We build warehouse vehicles and sell them from a catalogue to car-parts plants and their logistics firms.
These customers now ask for a driverless electric reach truck that moves parts racks and pallets between floor, line side and shelving.

1. Lift and carry 1,400 kg, with its centre 600 mm ahead of the fork face. Loads are up to 1,200 mm wide.
2. Raise the forks to at least 4.1 m. The truck must pass 3.0 m doors, and be able to raise a load by 1.4 m under that same height.
3. Kerbs keep the wheels away from the shelving, so the load must move at least 450 mm forward from its travelling position. It must also lean back for travel and correct sideways by ±70 mm.
4. At most 1.35 m wide, and 3.5 m long over the forks in the travelling position. It must turn on the spot within a radius of 2.1 m.
5. At most 4.1 t unladen, with battery.
6. Travel at 1.8 m/s empty and 1.3 m/s laden, on floors that slope by up to 3%. Lift the full load at 0.25 m/s.
7. The forks hang on a face to ISO 2328 class 2, so that customers can fit their own.
8. 48 V supply. It docks by itself at 200 A chargers and is full within 3 hours. The battery must come out without a crane.
9. People share the floor: ISO 3691-4 applies. Stability to ISO 22915-3, which asks for a 4% slope with the load raised.
10. Indoor use at 10 to 35 °C.
11. 200 trucks a year. Works cost of at most €55,000 each, and no more than €30,000 for tooling in all.

**Design reasoning**

**Where the load's moment goes**

The first question is where the load rides. With legs on both sides of it, it could sit between the load wheels and need little counterweight. But each leg, with its wheel and the rail for the reach, is 180 mm wide, and 1,200 + 2 × 180 = 1,560 mm breaks the 1.35 m limit. Carrying the load above the legs would pull the mast back into the battery's place. So the load stays ahead of the load wheels, and weight at the rear must balance it.

A mast fixed in the forward position would be simpler than a reaching one. It would make the truck 3,650 mm long, over the limit, and leave the drive wheel lightly loaded on every trip. I therefore let the mast carriage travel 500 mm.

Drawn in, the load's centre is 833 mm ahead of the load axle, which makes 1,166 kg m. Reached out it is 1,333 mm, and 1,866 kg m. I estimate that 650 kg m remain against tipping there. Some 920 kg of counterweight lies at least 1.1 m behind the load axle and gives over 1,000 kg m, so without it the truck would fall forward. It is made of plasma-cut S235 slabs, 40 mm thick: nine on each side under the deck and five above it. A casting would need a pattern, and the tooling money is short.

The carriage runs on four 129.6 mm rollers in 170 mm channels, with 550 mm between front and rear. The payload alone puts 6.87 kN × 1,840/550 = 23 kN on each front roller. The mast's weight brings this to about 31 kN, against a static rating of 130. Small eccentric rollers take up the play.

**4.1 m of lift under a 3 m door**

The navigation lidar has to look over the lowered mast and takes 354 mm above its rails, so these may end at 2,646 mm. With the roller overlaps that I use, two stages would then give 2,066 + 1,770 + 50 mm, or 3.9 m. That is too low. Three stages with rails to 2,476 mm give 1,600 + 2 × 1,500 + 50 = 4,650 mm.

The first 1,600 mm come from a 63 mm ram inside the inner stage, which doubles its stroke through leaf chains, so the mast doesn't grow. Two 45 mm rams then raise the middle stage, and chains raise the inner one twice as far. These two carry 2 × (1,400 + 202 + 296) + 202 = 3,998 kg. On 3,181 mm² that is 123 bar, and their relief valve opens at 140. The free-lift ram needs about 107 bar, so one valve section serves both and the free lift goes first. At 150 mm/s the pair takes 29 l/min. A 16 cm³ pump at 2,200 rpm displaces 35.

The outer mast hangs on trunnions at a height of 905 mm, and two short cylinders push its foot 795 mm lower. An 18 mm spacer behind each piston ends the stroke where the mast stands upright. The payload asks for 13.7 kN × 1.045 m = 14.4 kN m. Even on their rod side the cylinders give 2 × 1,257 mm² × 16 MPa × 0.795 m = 32 kN m. Spherical bearings let the trunnions be welded without being in perfect line.

For the side shift, two 60 mm hard-chromed bars, 250 mm apart, slide with the fork frame. The payload's 10.2 kN m put 41 kN on each. I count 87 kN on the bronze bushes in all, which is 17 kN of friction at 0.2. The 50/25 cylinder pulls 23.6 kN at 160 bar.

**One wheel drives and steers**

Two drive units would also turn on the spot, but they need a second motor, gearbox, inverter and wheel. One wheel that steers ±90° turns the truck about the middle of its load axle, and the farthest corner, a rear scanner's ear, then sweeps 1.85 m.

Truck and load come to about 5,050 kg. A 3% slope and 2% of rolling resistance ask for 2.5 kN; the 6 kW motor's 530 N m at the wheel give 530/0.1715 = 3.1 kN. Steering at rest is worst when empty, with about 2,150 kg on the 135 mm tyre: 0.6 × 21.1 kN × 0.135/4 = 427 N m. A servo gearmotor of 60:1 and an open 5:1 gear pair are rated at 450, and peak at 800 for such short turns.

**Plates, profiles and a few moulded pieces**

At 200 a year and with this tooling budget, frame and mast are laser-cut S355 plate and sawn rolled channel, MAG-welded. Plates are kept flat where possible. The fork face's bevelled lips are milled, because ISO 2328 fixes their angle. The hood is vacuum-formed ABS with 3° of draft; an injection mould of that size would take the whole budget. The oil tank is rotationally moulded HDPE. Motors, gearbox, cylinders, bearings, forks and all electronics but the valve board are bought.

**Lines across three moving joints**

Five hoses and one hybrid cable cross the reach in an energy chain that lies on its side under the battery. Its 100 mm radius suits the largest hose, which must not bend under 90. On the mast, the lines to the inner stage and the fork carriage run over acetal pulleys beside the lift chains. The lift hose crosses the tilt in a level bow.

Two scanners stand on ears at the rear corners and look along the flanks. The third sits on the reach carriage, not on the mast, so it stays level when the mast tilts. A stop cuts the motors' torque on two channels: safe torque off, and a contactor.

**Building and servicing it**

The frame is welded empty, the lower slabs go in, and the deck is welded over them. The reach carriage rolls in from the front before end plates close its rails. The drive unit is built on its own plate and lowered in; once the hood and the leads, hoses and strainer above it are off, six M16 bolts release it. The mast is hoisted on with its stages and fork carriage in place. The battery rolls out sideways on twelve rollers behind a hinged hatch.

**What the brief gets**

- **Payload:** the lift force isn't shown yet. The weights alone take 123 of the 140 bar; friction in rollers, chains and seals and the losses in the lines have to be worked out against the 17 left before release. The structure awaits a proof load. Reached out and shifted sideways, one load tyre carries about 2.4 t, which its supplier must confirm.
- **Height:** met, with a fork height of 4,650 mm (4,100 asked), 2,830 mm closed (3,000 allowed) and 1,600 mm of free lift (1,400 asked). The backrest then stands at 2,595 mm.
- **Load movement:** met, with 500 mm of reach (450 asked) and ±80 mm of shift (±70). It leans back by 2°, which is little; braking with loose racks is to be tested. With oil at 20 °C I expect the laden shift to slow from 50 to about 32 mm/s.
- **Size and turning:** met, at 1,220 mm wide (limit 1,350), 3,150 mm long (3,500) and 1.85 m of radius (2.1).
- **Mass:** met, against a limit of 4,100 kg. My budget was 3,200 kg, but the assemblies add up to about 3,650 without oil and hoses. The counterweight is the price of a load ahead of the wheels.
- **Speeds:** travel is met by calculation, at 2 m/s empty (1.8 asked) and 1.5 m/s laden (1.3). The pump's flow gives 0.3 m/s of lift (0.25), provided that the pressure above suffices. Forks low enough to shade the front scanner limit travel to 0.3 m/s.
- **Fork face:** met, ISO 2328 class 2, with 407 mm between its edges and 16 mm lips. Our forks are drilled for tip sensors; how the truck is to guard a customer's plain ones has to be worked out.
- **Charging:** the battery is 48 V, and its 450 Ah at 200 A take 2.25 hours; the taper at the end is to be tested. Rear contacts for 200 A let the truck dock by itself, but how exactly they meet the charger's needs a trial. The battery needs no crane.
- **Stability:** I estimate 4.9% with the mast upright, which is to be tested. Tilted 1° forward it would be 3.6%, which misses 4%, so the spacers in the tilt cylinders stop the mast upright; this gives up the forward lean, which the brief doesn't ask for.
- **ISO 3691-4:** not met yet, and to be tested. Only the drive wheel brakes, and at full reach it carries just 450 kg. With the load raised and the forks down a 3% slope, that falls to about 450 × (1 − 3/4.9) = 175 kg, which at a friction of 0.6 holds 1.0 kN against a pull of 1.5 kN: the truck would slide. The load wheels need spring-applied brakes too, but gentle ones: with the load raised at full reach, a stop with more than 5,050 × 9.81 × 0.049 = 2.4 kN would tip the truck forward. Their torque and room have to be worked out, and they add cost. The model below doesn't have these brakes yet, and no truck may go out without them.
- **Temperature:** to be tested at both ends.
- **Cost and tooling:** not costed. Quotes must show €55,000 a truck and €30,000 of tooling, moulds for hood and tank included, before any release. Flat plate, slab counterweight, the single drive wheel and the formed hood serve them.

One more limit: the anti-tip blocks clear the floor by 15 mm, so door sills must be lower than that.

design.py (build123d, millimetres) builds the pieces and their assembly, and ends with product, the parts list, where each made piece names the folder of its shop programs. Its other words: bodies: what moves as one, the first standing still; joins: how the copies of a body hold; joints: a tree, each at 0 in the pose drawn; stops: copies that meet at the end of a range; loops: pins that close a linkage; couples: gears, screws, belts and cables; rolls: how it runs on the floor; cables: drawn only; order: each copy with the way it comes from, and how far; show: about six seconds of the product at work; along: threaded on before the wire is fixed; carries: the load of its use; yearly: how many are made in a year; spec: the ratings, loads, sizes and flows of such a product; drives: what moves each axis; tools: tool points with their payload; unit: two parts of one bought reducer or screw. Part 1 of 7:

FILE: design.py
"""Cabless reach-truck AGV, 1,400 kg: steered drive wheel, reaching and tilting three-stage mast, side shift."""
import math
from build123d import *

# x runs from the rear face toward the fork tips. Sizes are (from, to) where they span something.
X, Y, Z = Vector(1, 0, 0), Vector(0, 1, 0), Vector(0, 0, 1)
SIDES = (-1, 1)
CUT = Mode.SUBTRACT
PLATE, THICK, HEAVY = 15, 20, 25
EDGE_BREAK = 0.3  # cut edges that a hand meets are ground back by this before painting
CLEARANCE = {3: 3.4, 4: 4.5, 5: 5.5, 6: 6.6, 8: 9, 10: 11, 12: 13.5, 16: 17.5, 20: 22}
PITCH = {3: 0.5, 4: 0.7, 5: 0.8, 6: 1, 8: 1.25, 10: 1.5, 12: 1.75, 16: 2, 20: 2.5}
HEX = {4: 7, 5: 8, 6: 10, 8: 13, 10: 16, 12: 18, 16: 24, 20: 30, 24: 36}
KEY = {3: 2.5, 4: 3, 5: 4, 6: 5, 8: 6, 10: 8, 12: 10, 16: 14}
CAP_HEAD = {3: 5.5, 4: 7, 5: 8.5, 6: 10, 8: 13, 10: 16, 12: 18, 16: 24}
BUTTON_HEAD = {4: (7.6, 2.2, 2.5), 5: (9.5, 2.75, 3), 6: (10.5, 3.3, 4)}
SUNK_KEY = {6: 4, 8: 5, 12: 8}
SHOULDER = {12: (10, 16, 18, 9, 6), 16: (12, 18, 24, 11, 8)}  # ISO 7379: thread and its length, head and its height, key
SUNK = 2.24  # ISO 10642 head, in diameters
BOLT_HEAD = {10: 6.4, 12: 7.5, 16: 10, 20: 12.5}
THIN_NUT = {16: 8, 24: 12}
NUT_HEIGHT, NYLON_COLLAR = {4: 3.2, 5: 4.7, 16: 14.8}, {4: (6.6, 5), 5: (7.5, 6.2), 16: (22.6, 19.6)}
STEM, STEM_PITCH, STEM_HOLE = 16, 1.5, 16.5  # M16 x 1.5 stems of lamps and sensors

# Frame
HALF = 530  # half the width
INSIDE = HALF - PLATE
GROUND, RIM, CORNER = 45, 1000, 135
FLOOR = GROUND + THICK
LEG_TOP, LEG_T = 242, 10
BODY_FRONT = ((1226, LEG_TOP), (1208, 625), (1158, RIM))
WALL_X = (BODY_FRONT[2][0] - 4, BODY_FRONT[2][0])
BULKHEAD_X = (593, 605)
BAY_X = BULKHEAD_X[1]
BAY_FLOOR = LEG_TOP + THICK
SHELF_Z = (865, 875)
DECK_Z = (440, 440 + HEAVY)
AXLE_X, WHEEL_D, WHEEL_W = 1682, 260, 100
AXLE_Z = WHEEL_D / 2
FENDER_R, FENDER_T, FENDER_ARC = 145, 5, 215
LEG_Y = (415, 415 + LEG_T)
LEG_TOP_END = AXLE_X - math.sqrt(FENDER_R**2 - (LEG_TOP - LEG_T - AXLE_Z) ** 2)
LEG_SOLE_END = AXLE_X - FENDER_R
SCANNER_XY, SCANNER_EAR, SCANNER_NOTCH = (-25, HALF + 20), 60, (54, 178)  # they look along the flanks; notch: degrees round the corner, top
SCANNER_HOLES = [(-25, 0), (25, 0)]
FRONT_SCANNER_X, BEAM_X, BEAM_CLIP = 1675, (1680, 1725), (1700, -200)  # on a beam of the reach carriage, so that it looks out level under the forks at any tilt
SERVICE_Y, SERVICE_Z = 300, (500, 930)  # opening in the rear shell
COVER_LAP, COVER_T = 25, 2
COVER_HOLES = [(s * (SERVICE_Y + 14), z) for s in SIDES for z in (SERVICE_Z[0] + 10, sum(SERVICE_Z) / 2, SERVICE_Z[1] - 10)]
WHEEL_GAP_Y, WHEEL_GAP_Z = 90, (100, 245)  # opening for the drive wheel's bolts, with the wheel steered across
WHEEL_COVER_HOLES = [(s * (WHEEL_GAP_Y + 14), z) for s in SIDES for z in WHEEL_GAP_Z]
FAN_YZ, FAN_SIZE, FAN_DEPTH, FAN_PITCH = (190, 850), 120, 38, 105
CHARGE_Y, CHARGE_Z, CHARGE_W, CHARGE_T = -360, (600, 980), 56, 24
CHARGE_SCREWS, CHARGE_STUDS = (CHARGE_Z[0] + 18, CHARGE_Z[1] - 18), (720, 860)
PILOT_Z, PILOT_D, PILOT_BACK = (642, 938), 16, 2  # the pilot contacts stand back, so that they make last and break first
SOCKET_XZ, SOCKET_SIZE, SOCKET_PITCH = (358, 665), (75, 50), 60
SKID_XY, SKID_D, SKID_H = (120, 420), 80, 30  # anti-tip blocks
SLAB_T, SLAB_COUNT, UPPER_SLABS, SLAB_GAP = 40, 9, 5, 10  # counterweight: each side under the deck, and under the tank
SLAB_X, SLAB_Y, UPPER_SLAB_Y = (PLATE + SLAB_GAP, 470), (135, INSIDE - SLAB_GAP), 295
SLAB_CORNER = ((SLAB_X[0], HALF - CORNER + 5), (CORNER - 5, SLAB_Y[1]))
HOSE_SLOT_X, HOSE_SLOT_Y = 485, (-390, -145)  # in the deck

# Hood
TOP, TAIL_Z, RIDGE_X, BROW_X = 1160, 1045, 350, 1115
HOOD_SEAM, HOOD_T, HOOD_DRAFT, HOOD_EDGE, RIDGE_R = 2, 4.82, 3, 25, 400  # the wall is what forming leaves of a 6 mm sheet
SLOPE = math.atan2(TOP - TAIL_Z, RIDGE_X)
POST_D, SLEEVE_D, SLEEVE_FLANGE, POST_XY = 20, 9, (18, 1.5), [(x, s * 470) for x in (640, 1060) for s in SIDES]
DESK_X, STOP_Y, KEY_Y, BUTTON_HOLE, BUTTON_DEPTH = 200, 390, 190, 22.5, 50
SCREEN_SIZE, SCREEN_HOLES = (140, 210, 18), [(a * 50, b * 85) for a in SIDES for b in SIDES]
MARKER_XZ, MARKER_SIZE = (990, 1048), (100, 60, 10)
VENT_X, VENT_Z, VENT_D = range(760, 921, 32), 1062, 10

# Battery bay and hatch
DOOR_X, DOOR_Z, DOOR_T, DOOR_GAP = (610, 1100), (270, 850), 2, 3
HINGE_X, HINGE_Z, HINGE_L, HINGE_OUT, LEAF_T = 603, (347, 781), 80, 7, 4
HINGE_HOLES, DOOR_SWING = (22, 28), 120  # holes: from the pin, from the middle
GRILLE_XZ, GRILLE_D, GRILLE_T, GRILLE_PCD = (852, 563), 145, 1.5, 128
LATCH_X, LATCH_Z, LATCH_LENGTH, LATCH_SCREWS = 1035, 615, 140, (-35, -95)
LATCH_SQUARE, LATCH_GRIP, TONGUE_T = 8, PLATE, 6  # the tongue draws the hatch onto its stop
WINDOW_Z, WINDOW_SIZE = 704, (44, 64)
LOCK_SIZE, LOCK_SCREWS, LOCK_FLANGE = (200, 30, 30), (-70, 70), 8
BATTERY_X, BATTERY_Y, BATTERY_Z = (635, 1075), (-470, INSIDE - 3), (BAY_FLOOR + LOCK_SIZE[2], 770)
RUNNER_H, RUNNER_T, RUNNER_L, RUNNER_GAP = 50, 10, 960, 3
BED_D, BED_W, BED_ROLLERS = 26, 14, range(-450, 451, 180)  # the battery rolls out on these
BED_UP = LOCK_SIZE[2] - BED_D / 2
BAY_MID = sum(BATTERY_X) / 2
LOCK_Y = BATTERY_Y[0] - 1 - LOCK_SIZE[1] / 2
PLUG_Y, PLUG_TOP, PLUG_SIZE = -380, 40, (140, 46)

# Load wheel, along its axle from the leg plate; bearings 30210
AXLE_D, BEARING_OD, BEARING_T = 50, 90, 21.75
CONE_Z, CONE_W, HUB_Z, HUB_D, HUB_BORE = (20, 82), 20, (10, 100), 210, 80
SEAL_D, SEAL_W, AXLE_THREAD, AXLE_END = 60, 8, 45, 98
AXLE_FLANGE, AXLE_WELD, AXLE_PILOT = 95, 12, 25  # the flange is welded all round to the reach rail's web
HUB_CAP_T, HUB_CAP_PCD, HUB_RIM = 5, 150, (216, 4)
TYRE_PRESS = 0.08  # the band is sold 0.3 under the hub's size, and is drawn nearly as pressed on

# Drive unit, about the steering axis
WHEELBASE, DRIVE_D, DRIVE_W = 1442, 343, 135
DRIVE_X, DRIVE_Z, WELL_R = AXLE_X - WHEELBASE, DRIVE_D / 2, 225
MOTOR_Z = DECK_Z[1] + HEAVY
DRIVE_BOLTS = [(x, s * y) for x, y in ((-140, 255), (130, 255), (270, 70)) for s in SIDES]
DRIVE_FIXTURE = [(x, s * y) for x, y in ((-155, 200), (275, 25)) for s in SIDES]  # the drive plate is screwed down by these holes for milling
MODULE, RING_TEETH, PINION_TEETH, BACKLASH = 4, 85, 17, 0.2
RING_Z, RING_BORE, PINION_Z = (403, 403 + THICK), 170, (400, 426)
STEER_ANGLE, STEER_R = -45, MODULE * (RING_TEETH + PINION_TEETH) / 2
STEER_XY = (STEER_R * math.cos(math.radians(STEER_ANGLE)), STEER_R * math.sin(math.radians(STEER_ANGLE)))
STEER_SHAFT, STEER_PILOT, STEER_HOLES, STEER_FLANGE, STEER_TOP = 25, 80, 44, 12, 290
STEER_RATIO, CARRIER_D, CARRIER_Z = 60, 70, (20, 50)  # the gearmotor's planetary gear, and the carrier of its last stage
STEER_ROTOR_D, STEER_ROTOR_Z, STEER_AIR_GAP = 50, (155, 215), 0.5  # its motor gives 2.5 N m at 2,250 rpm: 600 N m at the swivel, after 20% of losses
SUN_D, SUN_TOP = 14, 260  # the rotor's shaft reaches from the gear up to the encoder
MESH_SET = 0.5  # the steering motor slides so far each way to set the backlash
KEY_W, KEY_H, KEY_L, KEY_IN = 8, 7, 22, 4  # DIN 6885
SLEW_OD, SLEW_RACE, SLEW_H, SLEW_INNER_PCD, SLEW_OUTER_PCD, SLEW_SINK = 320, 252, 38, 210, 290, 12
SLEW_REGISTER, GEARBOX_PILOT, PILOT_PLAY, SPLINE_PLAY = 3, THICK + 12, 0.05, 0.3  # pilots centre motor, slewing bearing, ring gear and gearbox on each other
SLEW_SEAT, SLEW_TOP = SLEW_OD + 0.1, DECK_Z[1] + SLEW_REGISTER - RING_Z[1]
TOOTH_SENSOR_XY, TOOTH_SENSOR_L = (171, 0), MOTOR_Z - RING_Z[1] - 1.5  # it counts the ring gear's teeth
CAM_XY, CAM_SIZE, CAM_PITCH = (0, 187), (50, 20, 10), 30  # on the gearbox; it lies under the centre switch when the wheel runs straight
CENTRE_SWITCH_L = MOTOR_Z - RING_Z[0] - CAM_SIZE[2] - 2
GREASE_ANGLE, NOZZLE_L = -80, 50  # a nipple in the drive plate feeds a nozzle that ends just over the ring gear's teeth
MOTOR_D, MOTOR_FLANGE, MOTOR_PCD, MOTOR_PILOT, MOTOR_SHAFT, MOTOR_H = 196, (250, 18), 224, 110, 30, 340
BRAKE_D, BRAKE_H, BRAKE_PCD, ENCODER_PITCH = 165, 66, 145, 64
LAY_Y, HELICAL_Z, HELICAL_RATIO, BEVEL_RATIO = 105, (355, 371), 3.2, 6.25
WHEEL_PCD, WHEEL_DISC, SPLINE, SPLINE_Z, MOTOR_STUDS = 105, (5, 20), 24, (420, 455), (-32, 0, 32)

# Hydraulic supply
PUMP_XY, PUMP_MOUNTS, PUMP_PCD, PUMP_FLANGE, PUMP_H = (250, -400), [(a * 125, b * 70) for a in SIDES for b in SIDES], 184, 15, 330
MOUNT_D, MOUNT_H, PUMP_PLATE_T = 40, 30, 10
PUMP_BOLTS, PUMP_BODY, PUMP_PORTS, FILTER_H, COIL_H = 106, (96, 80, 110), 93, 70, 60
SECTIONS, WORK_PORTS = {"tilt": -366, "shift": -322, "lift": -278, "reach": -234}, (-68, -24)  # y of each valve section; its two ports, from the bulkhead
COILS = [(x, y) for y in SECTIONS.values() for x in WORK_PORTS]
PUMP_POST_D, PUMP_POST_H = 40, 130  # the pump's ports stand above the deck, behind the rear cover
PUMP_Z = DECK_Z[1] + PUMP_POST_H + MOUNT_H + PUMP_PLATE_T
TANK_SIZE, TANK_WALL, TANK_R, TANK_GAP = (420, 200, 340), 5, 30, 2
TANK_XY, TANK_Z = (333, INSIDE - TANK_GAP - TANK_SIZE[1] / 2), DECK_Z[1] + UPPER_SLABS * SLAB_T
TANK_RIB = (30, 8)  # radius and depth of the flutes that stiffen its sides
FILTER_XY, FILLER_XY, TANK_HOLE, TANK_NECK, TANK_LIP = (125, -26), (10, -26), 50, 42, 3
OUTLET, OUTLET_THREAD, OUTLET_BOSS = (-136, -TANK_SIZE[1] / 2, 70), (42, 2), 22  # the suction strainer is screwed into a boss, low in the tank's inner wall
O_RING, O_GROOVE = (44, 3), (4, 2.3)  # under the strainer's collar: bore and cord; the groove's width and depth
SUCTION_BORE, SUCTION_D, TAIL_SPAN = 32, 40, (15, 55)  # DN32 hose, and the strainer's tail that it goes over
SUPPORT_XY, SUPPORT_H = (-145, -20), 160  # a clip on the drive plate carries the hose
CHOCK = (200, 10, 50)
STRAP_Y, STRAP_W, STRAP_T, STRAP_FOOT = 40, 30, 2, 32
LINER_T, LINER_GAP = 10, 7  # the foam under the strap is squeezed by 30%
STRAP_PITCH = TANK_SIZE[0] + 2 * (LINER_GAP + STRAP_FOOT) - 22
VALVE_Y, VALVE_Z, VALVE_DEPTH = (-400, -200), (600, 720), 90
VALVE_SCREWS = [(y, z) for y in (VALVE_Y[0] + 12, VALVE_Y[1] - 12) for z in (VALVE_Z[0] + 15, VALVE_Z[1] - 15)]

# Mast channel, and the rollers and sheaves of mast and reach
CHANNEL_W, CHANNEL_H, CHANNEL_T = MAST_CHANNEL = 140, 55, 15
RAIL_W, RAIL_H, RAIL_T = REACH_CHANNEL = 170, 65, 20
TRACK, RAIL_TRACK, STAGE_GAP = CHANNEL_W - 2 * CHANNEL_T, RAIL_W - 2 * RAIL_T, 5
ROLLER_D, ROLLER_BORE, ROLLER_W, ROLLER_RACE = TRACK - 0.4, 45, 29, 64
ROLLER_TYRE = 36  # rated load presses at most 550 MPa into the outer rail with the mast closed, and 670 at full height, where the truck only creeps; S355 bears 820 without denting on
REACH_ROLLER_D, REACH_ROLLER_W, LONG_SEAT = RAIL_TRACK - 0.4, 40, 34  # 31 kN on a front reach roller press 700 MPa into its rail
SPIGOT, SPIGOT_L, WELD_BEVEL = 45, 14, 8  # the bevel leaves a weld groove 9 deep in a mast channel's web
COLLAR_D, LONG_COLLAR_D, COLLAR_L = 56, 62, 6
SHIM_T, SIDE_PLAY, PAD_RECESS = 1, 0.3, 2.5  # each roller's shims are chosen, from none to 2 mm, to give the side play
PAD_T = STAGE_GAP + CHANNEL_H - CHANNEL_T - COLLAR_L - ROLLER_W - SHIM_T - SIDE_PLAY
SHEAVE_R, SHEAVE_RIM, SHEAVE_GROOVE, CHAIN_D = 55, 64, 25, 16  # ISO 4347 leaf chain LH1044, 15.875 pitch, 22.8 over its pins
CHAIN_OUT = COLLAR_L + LONG_SEAT / 2
# Hoses: SAE 100R17 DN12 for pump, return and lift, DN10 to the free-lift ram and DN8 to the side rams; thermoplastic DN5 for the side shift
MAIN_HOSE_D, FEED_D, RAM_HOSE_D, SHIFT_HOSE_D = 18, 15, 14, 9.5
LEAST_BEND = {MAIN_HOSE_D: 90, FEED_D: 65, RAM_HOSE_D: 55, SHIFT_HOSE_D: 30}
# The lines over the mast: the free-lift hose, and two shift hoses and a cable, each in a groove of its own
LINE_D, GROOVE_WALL = (SHIFT_HOSE_D, SHIFT_HOSE_D, 8), 2
LINE_AT = [sum(before + 1 + GROOVE_WALL for before in LINE_D[:k]) + (d + 1) / 2 for k, d in enumerate(LINE_D)]  # from the first one's groove wall
FEED_GROOVE = GROOVE_WALL + (FEED_D + 1) / 2
LINE_GROOVES = [2 * FEED_GROOVE + at for at in LINE_AT]
PULLEY_R, PULLEY_W, PULLEY_PIN, PULLEY_SEAT = 102, 56, 16, 40
SMALL_PULLEY_R, SMALL_PULLEY_W, SMALL_GROOVES = 68, PULLEY_SEAT - 1.5, [GROOVE_WALL + at for at in LINE_AT]
KEEPER_D, KEEPER_L, KEEPER_OUT = 12, 30, 11  # shoulder screws over the crosshead's rims keep slack chains and lines on
CLAMP_SPAN, CLAMP_SLEEVE_L, CLAMP_T, CLAMP_FEED, CLAMP_LINES = (-26, 42), 22, 15, -14, [6 + at for at in LINE_AT]  # from the clamp's screw
CLAMP_PINCH = 0.3  # the screw squeezes the acetal by this, and then bears on its sleeve; the lowest clamp on the longest sleeve is still squeezed
CLAMP_H = CLAMP_SLEEVE_L + CLAMP_PINCH

# Cylinders: pins, lugs and eyes
PIN_D, PIN_HEAD, EYE_D, EYE_W, LUG_H, LUG_R = 25, (32, 4), 50, 30, 45, 28
LUG_Y, PIN_SHIM, PIN_FLOAT = EYE_W / 2 + 0.5, (25, 35, 1), 0.2  # a shim ring under each circlip is chosen to leave this float
PIN_GRIP, CLIP_GROOVE, CLIP_T = 2 * (LUG_Y + THICK), (23.9, 1.3), 1.2  # DIN 471
PIN_GROOVE, PIN_Z = PIN_GRIP + PIN_SHIM[2] + PIN_FLOAT, FLOOR + LUG_H
BORE, TUBE, PISTON_ROD, DEAD_LENGTH, RAM_BASE = 50, 60, 30, 205, 30
BOSS_D, BOSS_H = 24, 10  # of the cylinders' ports
PORT_H = TUBE / 2 + BOSS_H
PIN_PLAY = 0.2  # the lugs are welded on a jig pin, which holds them in line to this

# Reach carriage, drawn in
REACH, REACH_SPARE, REACH_PIN_X = 500, 5, 500
REACH_CLOSED = DEAD_LENGTH + REACH + 2 * REACH_SPARE
REACH_EYE_X = REACH_PIN_X + REACH_CLOSED + REACH_SPARE
RAIL_Z = 140
SLED_FACE = LEG_Y[0] - RAIL_H - STAGE_GAP
SLED_Y = SLED_FACE - THICK
SLED_X, SLED_TOP, SLED_FLOOR_X = 625, 215, (800, 1252)
SLED_ROLLERS = (675, 1225)
PLAY_D, PLAY_W, PLAY_COLLAR, PLAY_STUD, _ = PLAY_FOLLOWER = 35, 18, (20, 14), (16, 32.5), 27.6  # cam follower KRE35, and its flange: its eccentric collar takes up 1 mm each way
PLAY_ROLLERS = [(x, RAIL_Z + s * ((RAIL_TRACK - PLAY_D) / 2 - 0.05)) for x, s in ((775, -1), (1115, 1))]
RAIL_END, RAIL_END_BOLTS = SLED_ROLLERS[1] + REACH + REACH_ROLLER_D / 2, [(s * (RAIL_W - RAIL_T) / 2, 40) for s in SIDES]
BRIDGE_X, BRIDGE_Z = 1225, (280, 620)
BUFFER_Y, BUFFER_D = SLED_Y + THICK / 2, 30
# An energy chain lies on its side in a tray under the battery, and carries the lines across the reach one above the other
LOOP = {"tilt out": (10, 164), "tilt in": (10, 175), "lift": (MAIN_HOSE_D, 190), "shift out": (SHIFT_HOSE_D, 204.5), "shift in": (SHIFT_HOSE_D, 214.5), "cable": (10, 225)}  # diameter, height
LOOP_R, LOOP_X, DROP_XZ = 100, 740, (600, 280)  # radius and middle of the chain's bend; middle of the bend into the bulkhead
ENTRY_Y, FIXED_Y, MOVING_Y = (-290 + 2 * k * LOOP_R for k in range(3))
TRAY_X, TRAY_Y, TRAY_Z, TRAY_T = (BAY_X, 1150), (-308, 308), 150, 3
BOW_R = 90  # the lift hose crosses the tilt in a level bow, with 200 mm in hand
LINK_L, LINK_W, LINK_Z, LINK_SCREWS = 40, 35, (154, 236), (170, 215)  # the chain's end brackets
FIXED_X, MOVING_X, GUIDE_X, GUIDE_T = 1015, 960, (1165, 1215), 8

# Mast
MAST_X, MAST_TOP, OUTER_TOP = 1470, 2476, 2080
MAST_BACK, MAST_FRONT = MAST_X - CHANNEL_W / 2, MAST_X + CHANNEL_W / 2
OUTER_Y, MIDDLE_Y, INNER_Y, CARRIAGE_Y = (SLED_Y - 2 * STAGE_GAP - k * (CHANNEL_H + STAGE_GAP) for k in range(4))
OUTER_Z, MIDDLE_Z, INNER_Z = 60, 80, 105  # the rails' lower ends
MIDDLE_ROLLERS, INNER_ROLLERS = (140, 540), (175, 935)
PIVOT_Z = PIN_Z + 795
TRUNNION_D, TRUNNION_COLLAR, BUSH_WALL = 45, (70, 12), 2.5
PIVOT_OD, PIVOT_BALL, PIVOT_W, PIVOT_LIP = 68, 60, (32, 25), 58  # spherical plain bearing ISO 12240-1 GE 45: widths of ball and ring
PRESS = 0.03  # interference of the pivot bearings and guide bushes
BLOCK_H, BLOCK_W, BLOCK_BOLTS, BLOCK_GAP, SEAT_W, SEAT_T = 90, 40, 52, 2, 50, 30
BLOCK_Y, PIVOT_SEAT = OUTER_Y + TRUNNION_COLLAR[1] + BLOCK_GAP, sum(PIVOT_W) / 2 - BLOCK_GAP
SEAT_Z = PIVOT_Z - BLOCK_H / 2 - SEAT_T
TILT_BACK, TILT_STROKE, TILT_OUT, TILT_Y = 2, 50, 18, 200  # a spacer as long as TILT_OUT, behind each piston, stops the mast upright
HEEL_X, HEEL_TOP = 1290, 230
TILT_EYE_X = HEEL_X - LUG_H
TILT_PIN_X = TILT_EYE_X - DEAD_LENGTH - TILT_STROKE - TILT_OUT
TIE_X, TIE_EDGE, TIE_Y, TIE_Z, TOP_TIE_Z = 1250, 1308, 335, (870, 980), (1960, OUTER_TOP - THICK)
TIE_GAP, BAND_Z = 0.8, (TOP_TIE_Z[0] + THICK, TOP_TIE_Z[1])  # the top ties' play round the rails, and the room between the ties
# A cheek on each rail's back and a block beside each chain anchor box the top ties together: 9.4 kN a chain put 65 MPa at most on their welds
CHEEK_X, CHEEK_T, ANCHOR_BLOCK_X, ANCHOR_BLOCK_Y = (1290, MAST_FRONT), 12, (1290, 1370), 178
# Top rollers KRE62 bear on the middle rails' front flanges. Each is set with the mast raised and laden, until it just touches
TOP_D, _, TOP_COLLAR, TOP_STUD, _ = TOP_FOLLOWER = 62, 29, (28, 22), (24, 49.5), 44
TOP_ROLLER_XZ, TOP_SEAT_L = (MAST_FRONT + TOP_D / 2 + 0.05, sum(BAND_Z) / 2), 60
STAGE_LIFT, RAM_XY, RAM_D, RAM_ROD, RAM_TOP = 1500, (1355, 285), 60, 45, 2110
RAM_PORT_Z, RAM_PORT_TURN, FREE_PORT_Z = 300, 215, 240  # the rams' ports point rearward, the side rams' also inward
HEAD_X, HEAD_Z = (1305, 1305 + THICK), (2300, 2450)
MAIN_SHEAVE_Y, MAIN_CHAIN_X = 178, HEAD_X[1] + CHAIN_OUT
MAIN_SHEAVE_Z, MAIN_PULLEY_Z = (HEAD_Z[1] - 4 - r for r in (SHEAVE_RIM, PULLEY_R))  # the head cap, close over the rims, keeps slack chains and lines on
CLAMP_X, CLAMP_Y = HEAD_X[1] + 1 + LINE_GROOVES[0] - CLAMP_LINES[0], 85
OUTER_CLAMP_Z, INNER_CLAMP_Z, TIE_CLAMP_UP = TIE_Z[1] + THICK / 2, 410, 30
INNER_TIE_H, INNER_TIE_Z = 100, (INNER_Z, 900, MAST_TOP - 106)
YOKE_Z = INNER_TIE_Z[1] + INNER_TIE_H
FREE_LIFT, FREE_X, FREE_D, FREE_ROD, FREE_TOP = 1600, 1475, 78, 63, 1070
FORK_LOW, FORK_Z = 50, 855  # the blade's top: lowered, and as drawn
RAISED = FORK_Z - FORK_LOW
FOOT_SCREWS = [(MAST_X + a * (CHANNEL_W / 2 - 9), b * (MIDDLE_Y - 9)) for a in SIDES for b in SIDES]
CROSSHEAD_Z = FREE_TOP + 20 + RAISED / 2
CHEEK_Y, CHEEK_W, SHEAVE_UP, PULLEY_UP = 28, 80, 100, 215
KEEPER_UP = (SHEAVE_UP + SHEAVE_RIM + KEEPER_OUT, PULLEY_UP + SMALL_PULLEY_R + KEEPER_OUT)
FREE_CLAMP_Y = 1 - CHEEK_Y + SMALL_GROOVES[0] - CLAMP_LINES[0]
FREE_CHAIN_Y = CHEEK_Y + HEAVY + CHAIN_OUT
ANCHOR_STUD, ANCHOR_UNDER, ANCHOR_HEAD = 16, 32, (42, 80)
SPLIT_PIN, SPLIT_PIN_UNDER = 4, 26  # under its plate each anchor has a nut, a lock nut jammed against it, and a split pin
HEIGHT_XY, REEL = (1590, CARRIAGE_Y + 6), 70  # draw-wire encoders
REEL_PITCH, REEL_FOOT = REEL + 20, 6
REACH_REEL_YZ, WIRE_TAB_X = (230, 105), 815
TEE_YZ, TEE_SIZE, TEE_OUTLETS = (MOVING_Y - 45, LOOP["lift"][1]), (150, 52, 30), (15, 50, 85)  # the lift manifold; its inlet is in its left end
TEE_HOLES = [(s * 67, s * 18) for s in SIDES]
GAUGE_PORT = (20, 0)  # in the lift manifold, for the pressure sensor that weighs the load
WEB_FACE, WEB_Z = TIE_X + 8, (TIE_Z[0] + THICK + TIE_Z[1]) / 2
TILT_SENSOR_Y, TILT_SENSOR, MAST_BOX_Y, MAST_BOX = 200, (76, 44, 20), -160, (170, 64, 30)
WIRE_EYE_Z = 985

# Fork carriage, slider and forks (ISO 2328 class 2B), at the drawn height
FORK_X, FORK_L, FORK_W, FORK_T, FORK_Y, FORK_TIP = 1915, 1150, 80, 40, 295, 16
TIP_SENSOR = (8, 30)  # M8 x 1, flush in the fork's tip
TIP_AT, HEEL_AT = Vector(FORK_X + FORK_L, 0, FORK_Z - FORK_TIP / 2), Vector(FORK_X - FORK_T - 35, 0, FORK_Z - FORK_T / 2)  # the line of its lead
PAYLOAD, LOAD_CENTRE = 1400, 600
FORK_PLATE_T, FORK_PLATE_Y = 20, 395
LIP_T, LIP_H, LIP_ANGLE = 16, 13, 20  # ISO 2328 class 2
LIP_SLOPE = math.tan(math.radians(LIP_ANGLE))
FORK_PLATE_X = FORK_X - FORK_T - FORK_PLATE_T
FORK_PLATE_Z = (FORK_Z - FORK_T + 152, FORK_Z - FORK_T + 152 + 407)
NOTCH_Y, NOTCH_W, FORK_PIN_D, HOOK_H = (FORK_Y - 160, FORK_Y - 80, FORK_Y), 16, 15.5, 31
PLUNGER_THREAD, PLUNGER_HEAD, PIN_STEM = 22, (24, 6), 8  # the fork's latch, screwed into its upper hook
PIN_SPRING = (-22, 2)  # from the hook's top: wire 1, 12 across, 34 long when free
HOOK_PLAY = 0.5  # the hooks as sold leave up to 1.5, which the fork's weight takes up
FORK_PIN_X = FORK_X - FORK_T - LIP_T / 2
BAR_H, BAR_T, BAR_Z = 80, THICK, (FORK_PLATE_Z[0] + 23, FORK_PLATE_Z[1] - 100)
BAR_X = FORK_PLATE_X - BAR_T
FIXTURE_HOLES = [(y, z + BAR_H / 2) for y in (100, FORK_Y) for z in BAR_Z]  # the plate is screwed down by these holes for milling
CARRIAGE_Z, CARRIAGE_NOSE = (955, 1325), 1830
CARRIAGE_ROLLERS = [RAISED + z for z in (185, 400, 615)]
RAIL_STOP_T, RAIL_STOP_SCREWS = 30, (-25, 25)
TOP_STOP_Z = CARRIAGE_ROLLERS[-1] + FREE_LIFT - RAISED + ROLLER_D / 2 + RAIL_STOP_T / 2
CARRIAGE_WINDOWS = (((1625, 1705), (1200, 1255)), ((1590, 1700), (1040, 1095)))
WEB_X, WEB_CLAMP_Z = 1565, CARRIAGE_Z[0] + 185
CARRIAGE_BOX_Z, BUNDLE_Y, BUNDLE_CLIP_Z = 1195, 15, BAR_Z[0] + BAR_H - 10  # the I/O box on the web, and the leads from it to the slider
SHIFT, SHIFT_X, SHIFT_BARS, SHIFT_BAR_D, SHIFT_Z = 80, 1770, (1015, 1265), 60, 1140
# Rated load presses the bars into their bushes with 87 kN in all, 11 MPa at most; at a friction of 0.2 the shift takes 17 kN of the cylinder's 23.5
SHIFT_ROD, SHIFT_FLANGE, SHIFT_PITCH, SHIFT_PORTS = 25, 10, 90, (-75, 95, -20)  # y of its two ports and its sensor's socket
GUIDE_PLAY = 0.3  # the guide tubes are bored after welding, from both ends, in line to 0.05; the slider cheeks are welded on two mandrels, which hold their bores in line to 0.2
GUIDE_TUBE_D, GUIDE_TUBE_BORE, GUIDE_TUBE_Y, BUSH_L, WIPER = 80, 63, CARRIAGE_Y + 10, 60, (70, 7)  # each tube holds two bushes, the grease between them, and a wiper at each end
SLIDER_Y, BAR_WASHER, BAR_SEAT, BUSH_SEAT = 235, (75, 6), SHIFT_BAR_D + GUIDE_PLAY, SHIFT_BAR_D + 2 * BUSH_WALL
BACKREST_X, BACKREST_Z, BACKREST_T, BACKREST_W, SLAT_Y = 1865, (1450, 1800), 10, 40, range(-300, 301, 100)
BACKREST_SCREWS = (BAR_Z[0] + 40, BAR_Z[1] + 18, BAR_Z[1] + 62)
CAMERA_SIZE, CAMERA_PITCH, LOAD_SENSOR_YZ = (BAR_T, 110, 50), 90, (75, FORK_Z + 20)  # the sensor sees a pallet's deck at the forks' heel
SENSOR_TAB_W = 30  # it stays 5 inside a fork that is set to the inner notch

# Lidar pole and lamps
POLE, POLE_WALL, POLE_PLATE_T = 40, 3, 8
POLE_FACE = TIE_X - POLE_PLATE_T
POLE_X, POLE_Z = POLE_FACE - POLE / 2, 1990
ARM_X, ARM_W, ARM_Z, ARM_T = 1058, 110, (2669, 2714), 3
GROMMET_D, GROMMET_Z = 18, ARM_Z[1] - 35
LIDAR_X, LIDAR_BASE, LIDAR_HOLES = 1114, 56, [(a * 35, b * 30) for a in SIDES for b in SIDES]
BOX_X, BOX_Y, BOX_Z, BOX_PEAK, BOX_T = 1166, 150, (1890, 2140), 2230, 4
POLE_SCREWS = [(s * (BOX_Y + 22), z + THICK / 2) for s in SIDES for z in TOP_TIE_Z]
LAMP_X, SPOT_Z, SIGNAL_Z, BOUNDARY_YZ, SOUNDER_Z = 1200, 2060, 1935, (100, 2000), 2085
BOX_BACK_HOLES, BOUNDARY_HOLES = [(0, SIGNAL_Z), (0, SOUNDER_Z)], [(s * BOUNDARY_YZ[0], BOUNDARY_YZ[1]) for s in SIDES]
SPOT_DIP, BOUNDARY_DIP = 56, 37  # brackets aim the blue spots at the floor 1 m beside the flanks, and the red lights 1.5 m behind the truck
BRACKET_W, BRACKET_FOOT, BRACKET_OUT, BRACKET_SCREWS = 50, 30, 38, [(s * 12, -18) for s in SIDES]  # from the bend
LEAD_UP, LEAD_HOLE = 44, 10  # a lamp's lead enters the box above its bracket
LAMP_TERMINAL_YZ, LAMP_TERMINAL, LAMP_TERMINAL_PITCH = (-85, 1925), (76, 44, 24), 56  # inside the box
LID_SLOPE = math.atan2(BOX_PEAK - BOX_Z[1], POLE_FACE - BOX_X - 2 * BOX_T)
LID_LENGTH = (BOX_PEAK - BOX_Z[1]) / math.sin(LID_SLOPE)

# Electrics under the hood: middle and size of each unit
PANEL_X, PANEL_Y, PANEL_T = (625, 1130), 440, 10
PANEL_Z = SHELF_Z[1] + PANEL_T
PANEL_SCREWS = [(x, s * (PANEL_Y - 15)) for x in (PANEL_X[0] + 15, PANEL_X[1] - 15) for s in SIDES]
UNIT_FOOT = 4
UNITS = {"Inverter": ([(755, -200), (755, 10)], (230, 165, 75)), "Steering controller": ([(725, 185)], (170, 110, 55)), "Converter": ([(740, 330)], (200, 100, 55)),
         "Contactor": ([(720, -385), (720, -320), (845, -385)], (110, 60, 90)), "Precharge relay": ([(845, -320)], (100, 50, 40)), "Fuse": ([(990, -395)], (140, 44, 40)), "Fuse block": ([(990, -340)], (140, 44, 40)),
         "Navigation computer": ([(1010, -230)], (210, 150, 60)), "Safety controller": ([(1005, -85)], (230, 120, 70)), "Safety relay": ([(950, 25), (1065, 25)], (100, 45, 70)),
         "Network switch": ([(1010, 320)], (150, 80, 35)), "Mast terminal": ([(1010, 240)], (150, 50, 40))}
TERMINALS = {"Inverter": (5, 4), "Steering controller": (0, 6), "Converter": (0, 7), "Contactor": (2, 1), "Precharge relay": (0, 3), "Fuse": (2, 0), "Fuse block": (0, 5), "Navigation computer": (0, 8),
             "Safety controller": (0, 25), "Safety relay": (0, 3), "Network switch": (0, 4), "Mast terminal": (0, 4)}  # studs, plugs
STUD_H, PLUG_H = 14, 12
CLIP_OUT, SCANNER_CLIP, BULKHEAD_CLIP, POLE_CLIPS = 20, (38, 487), (-188, 800), [(y, BOX_Z[0] + 12) for y in (-24, -8, 8)]  # cable clips
HOSE_CLIPS = [(1282, 30), (1297, 55)]  # under the lower mast tie: they hold the side-shift hoses behind the rising inner stage
FRONT_STOP_YZ, FRONT_STOP_LEAD = (470, 750), 1088  # stop buttons in the front wall, and the x at which their leads rise
# Cooling air comes in through the front wall, is blown along a duct through the fins under the inverters, and leaves by the rear cover
SINK_X, SINK_W, SINK_BASE, FIN_H, FIN_T, FINS = (640, 940), 195, 10, 38, 3, 16
FIN_PITCH, DUCT_Y, DUCT_W, DUCT_H, DUCT_T = (SINK_W - FIN_T) / (FINS - 1), -95, 2 * SINK_W + 16, 43, 3
SINK_Y, SINK_HOLES = [DUCT_Y + s * (SINK_W + 1) / 2 for s in SIDES], [(x, s * 5 * FIN_PITCH) for x in (SINK_X[0] + 50, SINK_X[1] - 90) for s in SIDES]
SINK_SCREWS = [(x, middle + y) for middle in SINK_Y for x, y in SINK_HOLES]
DUCT_FANS, DUCT_FAN_DEPTH, INLET_Z = [(1085, y) for y in SINK_Y], 25, 740
DUCT_FAN_Z = SHELF_Z[0] - DUCT_H - DUCT_FAN_DEPTH / 2
BOARD_XY, BOARD_SIZE, BOARD_T, BOARD_LIFT = (1010, 140), (190, 120), 1.6, 10
BOARD_PLUGS = {"supply": (-68, 44), "bus": (-40, 44), "mast": (-10, 44), "duct": (20, 44), "fan": (44, 44), "lamps": (68, 44), "valves": (-28, -44), "safe": (68, -44)}
BOARD_HOLES = [(a * (BOARD_SIZE[0] / 2 - 5), b * (BOARD_SIZE[1] / 2 - 5)) for a in (-1, 0, 1) for b in SIDES]

# Split pin ISO 1234, 4 x 25
SPLIT_PIN_OPENED_D = 3.6  # diameter over both legs
SPLIT_PIN_OPENED_L = 25  # length from the eye's foot to the end of the short leg
SPLIT_PIN_OPENED_C = 7.1  # width of the eye
SPLIT_PIN_OPENED_B = 8  # height of the eye
SPLIT_PIN_OPENED_A = 4  # the long leg beyond the short one
SPLIT_PIN_OPENED_PIN = 16  # diameter of the pin or bolt that it goes through
SPLIT_PIN_OPENED_OPEN = 60  # angle by which each leg is bent

# Grease nipple DIN 71412 A, M6
GREASE_NIPPLE_D = 6  # thread, major diameter
GREASE_NIPPLE_DEEP = 5.5  # length of the thread
GREASE_NIPPLE_AF = 7  # hexagon, across flats
GREASE_NIPPLE_BODY = 3  # height of the hexagon
GREASE_NIPPLE_ANGLE = 0  # the head's lean from the thread's axis
GREASE_NIPPLE_Z = 3  # height at which the head's axis leaves the thread's
GREASE_NIPPLE_OUT = 0  # along the head's axis to its foot
GREASE_NIPPLE_HEAD = 6.5  # diameter of the head's bead, which the coupler grips


def about(middle, size):
    return middle - size / 2, middle + size / 2


def ring(pcd, count, start=0, centre=(0, 0)):
    turns = [math.radians(start + 360 * k / count) for k in range(count)]
    return [(centre[0] + pcd / 2 * math.cos(t), centre[1] + pcd / 2 * math.sin(t)) for t in turns]


def moved(points, by):
    return [(x + by[0], y + by[1]) for x, y in points]


def mirrored(points):
    return [(x, s * y) for x, y in points for s in SIDES]


def aim(point, way, x=None):
    """A place whose z runs along way."""
    return Plane(origin=point, z_dir=way, x_dir=x).location


def block(x, y, z, mode=Mode.ADD):
    with Locations((sum(x) / 2, sum(y) / 2, sum(z) / 2)):
        Box(abs(x[1] - x[0]), abs(y[1] - y[0]), abs(z[1] - z[0]), mode=mode)


def rod(d, start, way, length, mode=Mode.ADD):
    with Locations(aim(start, way)):
        Cylinder(d / 2, length, align=(Align.CENTER, Align.CENTER, Align.MIN), mode=mode)


def rods(d, points, z, mode=Mode.ADD):
    with Locations(*[(x, y, sum(z) / 2) for x, y in points]):
        Cylinder(d / 2, abs(z[1] - z[0]), mode=mode)


def sinks(screw, points, z, recess=0):
    """Countersunk holes for ISO 10642 screws, from the face at z."""
    with Locations(*[(x, y, z) for x, y in points]):
        CounterSinkHole(CLEARANCE[screw] / 2, SUNK * screw / 2 + recess, counter_sink_angle=90)


def lead_ins(d, points, z):
    """Chamfers the mouths of bores, on the face at z."""
    with Locations(*[(x, y, z) for x, y in points]):
        CounterSinkHole(d / 2, d / 2 + 1, counter_sink_angle=90)


def break_edges(sides, holes=()):
    """Chamfers the outline and the openings on these faces of a piece, and the round holes of the diameters given."""
    chamfer([edge for edge in sides.edges() if not edge.is_closed or round(2 * edge.radius, 1) in holes], EDGE_BREAK)


def pane(x, y, r=0, mode=Mode.ADD):
    with Locations((sum(x) / 2, sum(y) / 2)):
        if r:
            RectangleRounded(abs(x[1] - x[0]), abs(y[1] - y[0]), r, mode=mode)
        else:
            Rectangle(abs(x[1] - x[0]), abs(y[1] - y[0]), mode=mode)


def discs(d, points, mode=CUT):
    with Locations(*points):
        Circle(d / 2, mode=mode)


def keyhole(d, at, turn):
    """A hole for a barrel, with a notch that lets its ports pass."""
    discs(d + 1, [at])
    with Locations(Pos(at) * Rot(0, 0, turn)):
        Rectangle(d / 2 + BOSS_H + 2, BOSS_D + 2, align=(Align.MIN, Align.CENTER), mode=CUT)


def outline(*corners, mode=Mode.ADD):
    """A polygon; a corner's third number is its radius."""
    face = Face(Wire.make_polygon([c[:2] for c in corners]))
    for corner in corners:
        if len(corner) > 2:
            face = face.fillet_2d(corner[2], [face.vertices().sort_by_distance(corner[:2])[0]])
    add(face if face.normal_at().Z > 0 else -face, mode=mode)


def symmetric(*corners):
    """An outline's corners, from those on the +y side."""
    return [*corners, *[(c[0], -c[1], *c[2:]) for c in corners[::-1]]]


def turned(*profile, mode=Mode.ADD):
    """Revolves (diameter, z) points about z."""
    revolve(Face(Wire.make_polygon([(d / 2, 0, z) for d, z in profile])), Axis.Z, mode=mode)


def unit_holes(size):
    """Two screws in a narrow unit's foot, four in a wide one's."""
    return [(a * (size[0] / 2 - 8), y) for a in SIDES for y in (about(0, size[1] - 20) if size[1] > 120 else (0,))]


def involute(teeth, root_r):
    """The outline of a spur gear, a tooth on +x."""
    pitch_r = MODULE * teeth / 2
    base, tip, root = pitch_r * math.cos(math.radians(20)), pitch_r + MODULE, pitch_r - 1.25 * MODULE
    roll = lambda r: math.tan(math.acos(base / r)) - math.acos(base / r)
    half = lambda r: (math.pi * MODULE / 2 - BACKLASH) / (2 * pitch_r) + roll(pitch_r) - roll(max(r, base))
    polar = lambda r, a: Vector(r * math.cos(a), r * math.sin(a))
    low, step, edges = max(root, base), 2 * math.pi / teeth, []
    for a in (k * step for k in range(teeth)):
        up, down = ([polar(r, a + s * half(r)) for r in (low, pitch_r, tip)] for s in SIDES)
        edges += [Edge.make_three_point_arc(*up), Edge.make_three_point_arc(up[2], polar(tip, a), down[2]), Edge.make_three_point_arc(*down[::-1])]
        edges.append(Edge.make_three_point_arc(polar(root, a + half(low)), polar(root, a + step / 2), polar(root, a + step - half(low))))
        if root < base:
            edges += [Edge.make_line(polar(root, a + s * half(low)), polar(low, a + s * half(low))) for s in SIDES]
    face = Face(Wire(edges))
    return face.fillet_2d(root_r, [v for v in face.vertices() if Vector(v).length < root + 0.01])


def on_slope(x, y):
    return aim((x, y, TAIL_Z + x * math.tan(SLOPE)), (-math.sin(SLOPE), 0, math.cos(SLOPE)), (math.cos(SLOPE), 0, math.sin(SLOPE)))


def on_flank(x, z, side):
    draft = math.radians(HOOD_DRAFT)
    return aim((x, side * (HALF - (z - RIM) * math.tan(draft)), z), (0, side * math.cos(draft), math.sin(draft)), X)


def on_bracket(dip, out=BRACKET_OUT):
    """A place on a lamp bracket's face, seen from its bend on the wall: y runs up, z away from the wall."""
    return Pos(0, 0, BOX_T) * Rot(dip, 0, 0) * Pos(0, out, 0)


def terminals(name):
    """Where a unit's studs and plugs stand on its top: (x, y) of each."""
    (studs, plugs), (length, width, _) = TERMINALS[name], UNITS[name][1]
    row = lambda count, y: [((k - (count - 1) / 2) * (length - 40) / count, y) for k in range(count)]
    if plugs > 10:
        return [], row(plugs // 2, -width / 4) + row(plugs - plugs // 2, width / 4)
    return row(studs, -width / 5 * bool(plugs)), row(plugs, width / 4 * bool(studs))


# Hole patterns that two pieces share
FAN_CORNERS = [(a * FAN_PITCH / 2, b * FAN_PITCH / 2) for a in SIDES for b in SIDES]
FAN_HOLES, DUCT_FAN_HOLES = moved(FAN_CORNERS, FAN_YZ), [p for at in DUCT_FANS for p in moved(FAN_CORNERS, at)]
GRILLE_HOLES = ring(GRILLE_PCD, 4, 45, GRILLE_XZ)
STRAP_HOLES = ring(STRAP_PITCH, 2, 0, (TANK_XY[0], TANK_XY[1] + STRAP_Y))
CAM_SCREWS, GREASE_XY = ring(CAM_PITCH, 2, 0, CAM_XY), ring(MODULE * RING_TEETH, 1, GREASE_ANGLE)[0]
SHIFT_SCREWS, CARRIAGE_BOX_SCREWS = ring(SHIFT_PITCH, 4, 45), moved(unit_holes(MAST_BOX), (0, CARRIAGE_BOX_Z))
LAMP_TERMINAL_SCREWS = ring(LAMP_TERMINAL_PITCH, 2, 0, LAMP_TERMINAL_YZ)
STEER_SCREWS = ring(2 * math.sqrt(2) * STEER_HOLES, 4, STEER_ANGLE + 45, STEER_XY)
UNIT_SCREWS = [p for places, size in UNITS.values() for at in places for p in moved(unit_holes(size), at)]
WEB_SCREWS = moved(unit_holes(TILT_SENSOR), (TILT_SENSOR_Y, WEB_Z)) + moved(unit_holes(MAST_BOX), (MAST_BOX_Y, WEB_Z))
STOP_AT = [on_slope(DESK_X, s * STOP_Y) for s in SIDES]
KEY_AT, START_AT, SCREEN_AT = on_slope(DESK_X, -KEY_Y), on_slope(DESK_X, KEY_Y), on_slope(DESK_X, 0)
MARKER_AT = [on_flank(*MARKER_XZ, s) for s in SIDES]
BUTTONS_AT = [*STOP_AT, KEY_AT, START_AT, *MARKER_AT]
HOOD_HOLES = ([(at, BUTTON_HOLE) for at in (*BUTTONS_AT, SCREEN_AT)] + [(SCREEN_AT * Pos(p), CLEARANCE[4]) for p in SCREEN_HOLES]
              + [(on_flank(x, VENT_Z, s), VENT_D) for x in VENT_X for s in SIDES] + [(Pos(x, y, TOP), SLEEVE_D + 1) for x, y in POST_XY])


# ---- Frame
def side_plate(hatch):
    with BuildPart() as plate:
        with BuildSketch():
            with BuildLine():
                ThreePointArc(*BODY_FRONT)
                Polyline(BODY_FRONT[2], (CORNER, RIM), (CORNER, GROUND), (AXLE_X - FENDER_R + 24, GROUND), (AXLE_X - 60, LEG_TOP), BODY_FRONT[0])
            make_face()
            discs(2 * FENDER_R, [(AXLE_X, AXLE_Z)])
            if hatch:
                pane(about(sum(DOOR_X) / 2, DOOR_X[1] - DOOR_X[0] + 2 * DOOR_GAP), about(sum(DOOR_Z) / 2, DOOR_Z[1] - DOOR_Z[0] + 2 * DOOR_GAP), 8, CUT)
                discs(5, [(HINGE_X - HINGE_HOLES[0], z + s * HINGE_HOLES[1]) for z in HINGE_Z for s in SIDES])
                discs(28, [SOCKET_XZ])
                discs(5, moved(ring(SOCKET_PITCH, 2), SOCKET_XZ))
        extrude(amount=PLATE)
        break_edges(plate.faces().filter_by(Plane.XY))
    return plate.part


def make_hatch_side():
    return side_plate(True)


def make_plain_side():
    return side_plate(False)

def make_rear_shell(square=False):
    """One plate, rolled at both corners; the scanners look out of notches in them. square: as cut, before its edges are broken."""
    with BuildPart() as shell:
        with BuildSketch(Plane.XY.offset(GROUND)):
            pane((0, 3 * CORNER), (-HALF, HALF), CORNER)
            pane((PLATE, 3 * CORNER), (-INSIDE, INSIDE), CORNER - PLATE, CUT)
            pane((CORNER, 3 * CORNER), (-HALF, HALF), mode=CUT)
        extrude(amount=RIM - GROUND)
        with BuildSketch(Plane.XY.offset(GROUND)):
            reach, turn = 2 * CORNER, math.radians(SCANNER_NOTCH[0])
            for s in SIDES:
                y = s * (HALF - CORNER)
                outline((CORNER, y), (CORNER - reach, y), (CORNER - reach * math.cos(turn), y + s * reach * math.sin(turn)))
        extrude(amount=SCANNER_NOTCH[1] - GROUND, mode=CUT)
        with BuildSketch(Plane.YZ):
            pane((-SERVICE_Y, SERVICE_Y), SERVICE_Z, 30)
            pane((-WHEEL_GAP_Y, WHEEL_GAP_Y), WHEEL_GAP_Z, 30)
            discs(6, COVER_HOLES + WHEEL_COVER_HOLES + [(CHARGE_Y, z) for z in CHARGE_SCREWS], Mode.ADD)
            discs(24, [(CHARGE_Y, z) for z in CHARGE_STUDS], Mode.ADD)
            discs(PILOT_D, [(CHARGE_Y, z) for z in PILOT_Z], Mode.ADD)
        extrude(amount=PLATE, mode=CUT)
        if not square:
            skin = shell.faces().sort_by(SortBy.AREA)[-6:]  # the back and both corners, outside and inside
            uprights = [edge for edge in skin.edges().filter_by(Axis.Z) if abs(edge.center().Y) > HALF - CORNER - 1]  # the welded ends, the corners' run-outs and the notches' sides
            chamfer([edge for edge in skin.edges() if not edge.is_closed and edge not in uprights], EDGE_BREAK)
            chamfer(shell.edges().filter_by(Axis.Z).filter_by(lambda edge: abs(edge.length - (SCANNER_NOTCH[1] - GROUND)) < 1), EDGE_BREAK)
    return shell.part


def make_rear_floor():
    """An ear for each scanner reaches out through the shell's notch."""
    neck = [(PLATE + 5, HALF - CORNER + 2), *moved([(-50, -30), (40, 40)], SCANNER_XY), (50, HALF - 30), (CORNER / 2 + 20, HALF - 80)]
    with BuildPart() as floor:
        with BuildSketch():
            outline(*symmetric((PLATE, INSIDE, CORNER - PLATE), (BAY_X, INSIDE)))
            discs(2 * SCANNER_EAR, mirrored([SCANNER_XY]), Mode.ADD)
            for s in SIDES:
                outline(*[(x, s * y) for x, y in neck])
            discs(2 * WELL_R, [(DRIVE_X, 0)])
            pane((0, DRIVE_X), (-140, 140), mode=CUT)
            discs(12, mirrored([SKID_XY]))
            discs(6, mirrored([SCANNER_CLIP]))
            discs(CLEARANCE[6], mirrored(moved(SCANNER_HOLES, SCANNER_XY)))
        extrude(amount=THICK)
        break_edges(floor.faces().filter_by(Plane.XY))
    return floor.part


def make_bulkhead():
    with BuildPart() as plate:
        with BuildSketch():
            pane((-INSIDE, INSIDE), (FLOOR, SHELF_Z[1]))
            pane((-100, 45), (0, TRAY_Z - 2), 10, CUT)
            pane(about(ENTRY_Y, 30), (LINK_Z[0] - 1, LINK_Z[1]), 10, CUT)
            pane(about(DUCT_Y, DUCT_W - 20), (SHELF_Z[0] - FIN_H, SHELF_Z[0] - 2), 10, CUT)
            discs(8, VALVE_SCREWS + [(s * BUFFER_Y, RAIL_Z) for s in SIDES])
            discs(6, [BULKHEAD_CLIP])
            discs(5, moved(ring(REEL_PITCH, 2), REACH_REEL_YZ))
        extrude(amount=BAY_X - BULKHEAD_X[0])
    return plate.part


def make_deck():
    with BuildPart() as deck:
        with BuildSketch():
            outline(*symmetric((PLATE, HALF - CORNER), (CORNER, INSIDE), (BULKHEAD_X[0], INSIDE)))  # the scanners' cables pass the cut corners
            discs(2 * WELL_R, [(DRIVE_X, 0)])
            pane((0, DRIVE_X), (-WELL_R, WELL_R), mode=CUT)
            discs(100, moved([STEER_XY], (DRIVE_X, 0)))
            pane((HOSE_SLOT_X, BAY_X + 30), HOSE_SLOT_Y, 15, CUT)
            discs(16, moved(DRIVE_BOLTS, (DRIVE_X, 0)))
        extrude(amount=HEAVY)
    return deck.part


def make_bay_floor():
    with BuildPart() as plate:
        with BuildSketch():
            pane((BAY_X, WALL_X[1]), (-INSIDE, INSIDE))
            pane((BATTERY_X[0] + 50, BATTERY_X[1] - 50), about(0, 2 * LEG_Y[0] - 40), 50, CUT)
            discs(10, [(BAY_MID + x, LOCK_Y) for x in LOCK_SCREWS])
        extrude(amount=THICK)
    return plate.part


def make_front_wall():
    with BuildPart() as plate:
        with BuildSketch():
            pane((-INSIDE, INSIDE), (BAY_FLOOR, RIM))
            discs(BUTTON_HOLE, [(s * FRONT_STOP_YZ[0], FRONT_STOP_YZ[1]) for s in SIDES])
            with Locations((DUCT_Y, INLET_Z)):
                with GridLocations(140, 18, 3, 7):
                    SlotOverall(120, 8, mode=CUT)
        extrude(amount=WALL_X[1] - WALL_X[0])
        break_edges(plate.faces().filter_by(Plane.XY))
    return plate.part


def make_shelf():
    with BuildPart() as plate:
        with BuildSketch():
            pane((BAY_X, WALL_X[0]), (-INSIDE, INSIDE))
            pane(about(BAY_MID, 120), (-INSIDE + 15, -PANEL_Y - 5), 15, CUT)
            pane((SINK_X[0] - 5, SINK_X[1] + 5), about(DUCT_Y, DUCT_W - 2 * DUCT_T), 5, CUT)
            pane((PANEL_X[0] + 40, PANEL_X[1] - 40), (DUCT_Y + DUCT_W / 2 + 25, PANEL_Y - 50), 30, CUT)
            discs(16, mirrored([(FRONT_STOP_LEAD, FRONT_STOP_YZ[0])]))
            discs(8, PANEL_SCREWS)
        extrude(amount=SHELF_Z[1] - SHELF_Z[0])
    return plate.part


def make_leg_plate():
    with BuildPart() as plate:
        with BuildSketch():
            pane((BAY_X, AXLE_X), (GROUND, LEG_TOP))
            discs(2 * FENDER_R, [(AXLE_X, AXLE_Z)], Mode.ADD)
            pane((BAY_X, 2 * AXLE_X), (-FENDER_R, GROUND), mode=CUT)
            discs(AXLE_FLANGE + 2 * AXLE_WELD + 6, [(AXLE_X, AXLE_Z)])
        extrude(amount=LEG_T)
        break_edges(plate.faces().filter_by(Plane.XY))
    return plate.part


def leg_strip(x):
    with BuildPart() as strip:
        block(x, (0, INSIDE - LEG_Y[1]), (0, LEG_T))
    return strip.part


def make_leg_top():
    return leg_strip((WALL_X[1], LEG_TOP_END))


def make_leg_sole():
    return leg_strip((BAY_X, LEG_SOLE_END))


def make_fender():
    with BuildPart() as fender:
        with BuildSketch(Plane.XZ):
            pane((FENDER_R - FENDER_T, FENDER_R), about(0, HALF - LEG_Y[1]))
        revolve(axis=Axis.Z, revolution_arc=FENDER_ARC)
        break_edges(fender.faces().filter_by(GeomType.CYLINDER))
    return fender.part


def channel(section, length, journals=()):
    """Hot-rolled channel along z, its back on y = 0, with holes for journals. The sawn edges of its free end are broken."""
    wide, high, wall = section
    block(about(0, wide), (0, high), (0, length))
    block(about(0, wide - 2 * wall), (wall, high), (0, length), CUT)
    break_edges(faces().sort_by(Axis.Z)[-1:])
    for z in journals:
        rod(SPIGOT, (0, 0, z), Y, wall, CUT)


def reach_rail(side):
    length = RAIL_END - BAY_X
    with BuildPart() as rail:
        channel(REACH_CHANNEL, length)
        rod(AXLE_PILOT, (side * (AXLE_Z - RAIL_Z), 0, AXLE_X - BAY_X), Y, RAIL_T, CUT)
        rods(10, RAIL_END_BOLTS, (length - 20, length), CUT)
    return rail.part


def make_reach_rail():  # the right one
    return reach_rail(-1)


def make_left_reach_rail():
    return reach_rail(1)


def make_rail_end():
    """Closes a reach rail, and stops the front roller."""
    with BuildPart() as plate:
        with BuildSketch():
            pane(about(0, RAIL_W + 10), (2, RAIL_H), 10)
            discs(CLEARANCE[10], RAIL_END_BOLTS)
        extrude(amount=THICK)
    return plate.part


def make_rail_stop():
    with BuildPart() as stop:
        block(about(0, 90), about(0, RAIL_STOP_T), (0, RAIL_STOP_T))
        rods(CLEARANCE[10], [(x, 0) for x in RAIL_STOP_SCREWS], (0, RAIL_STOP_T), CUT)
    return stop.part
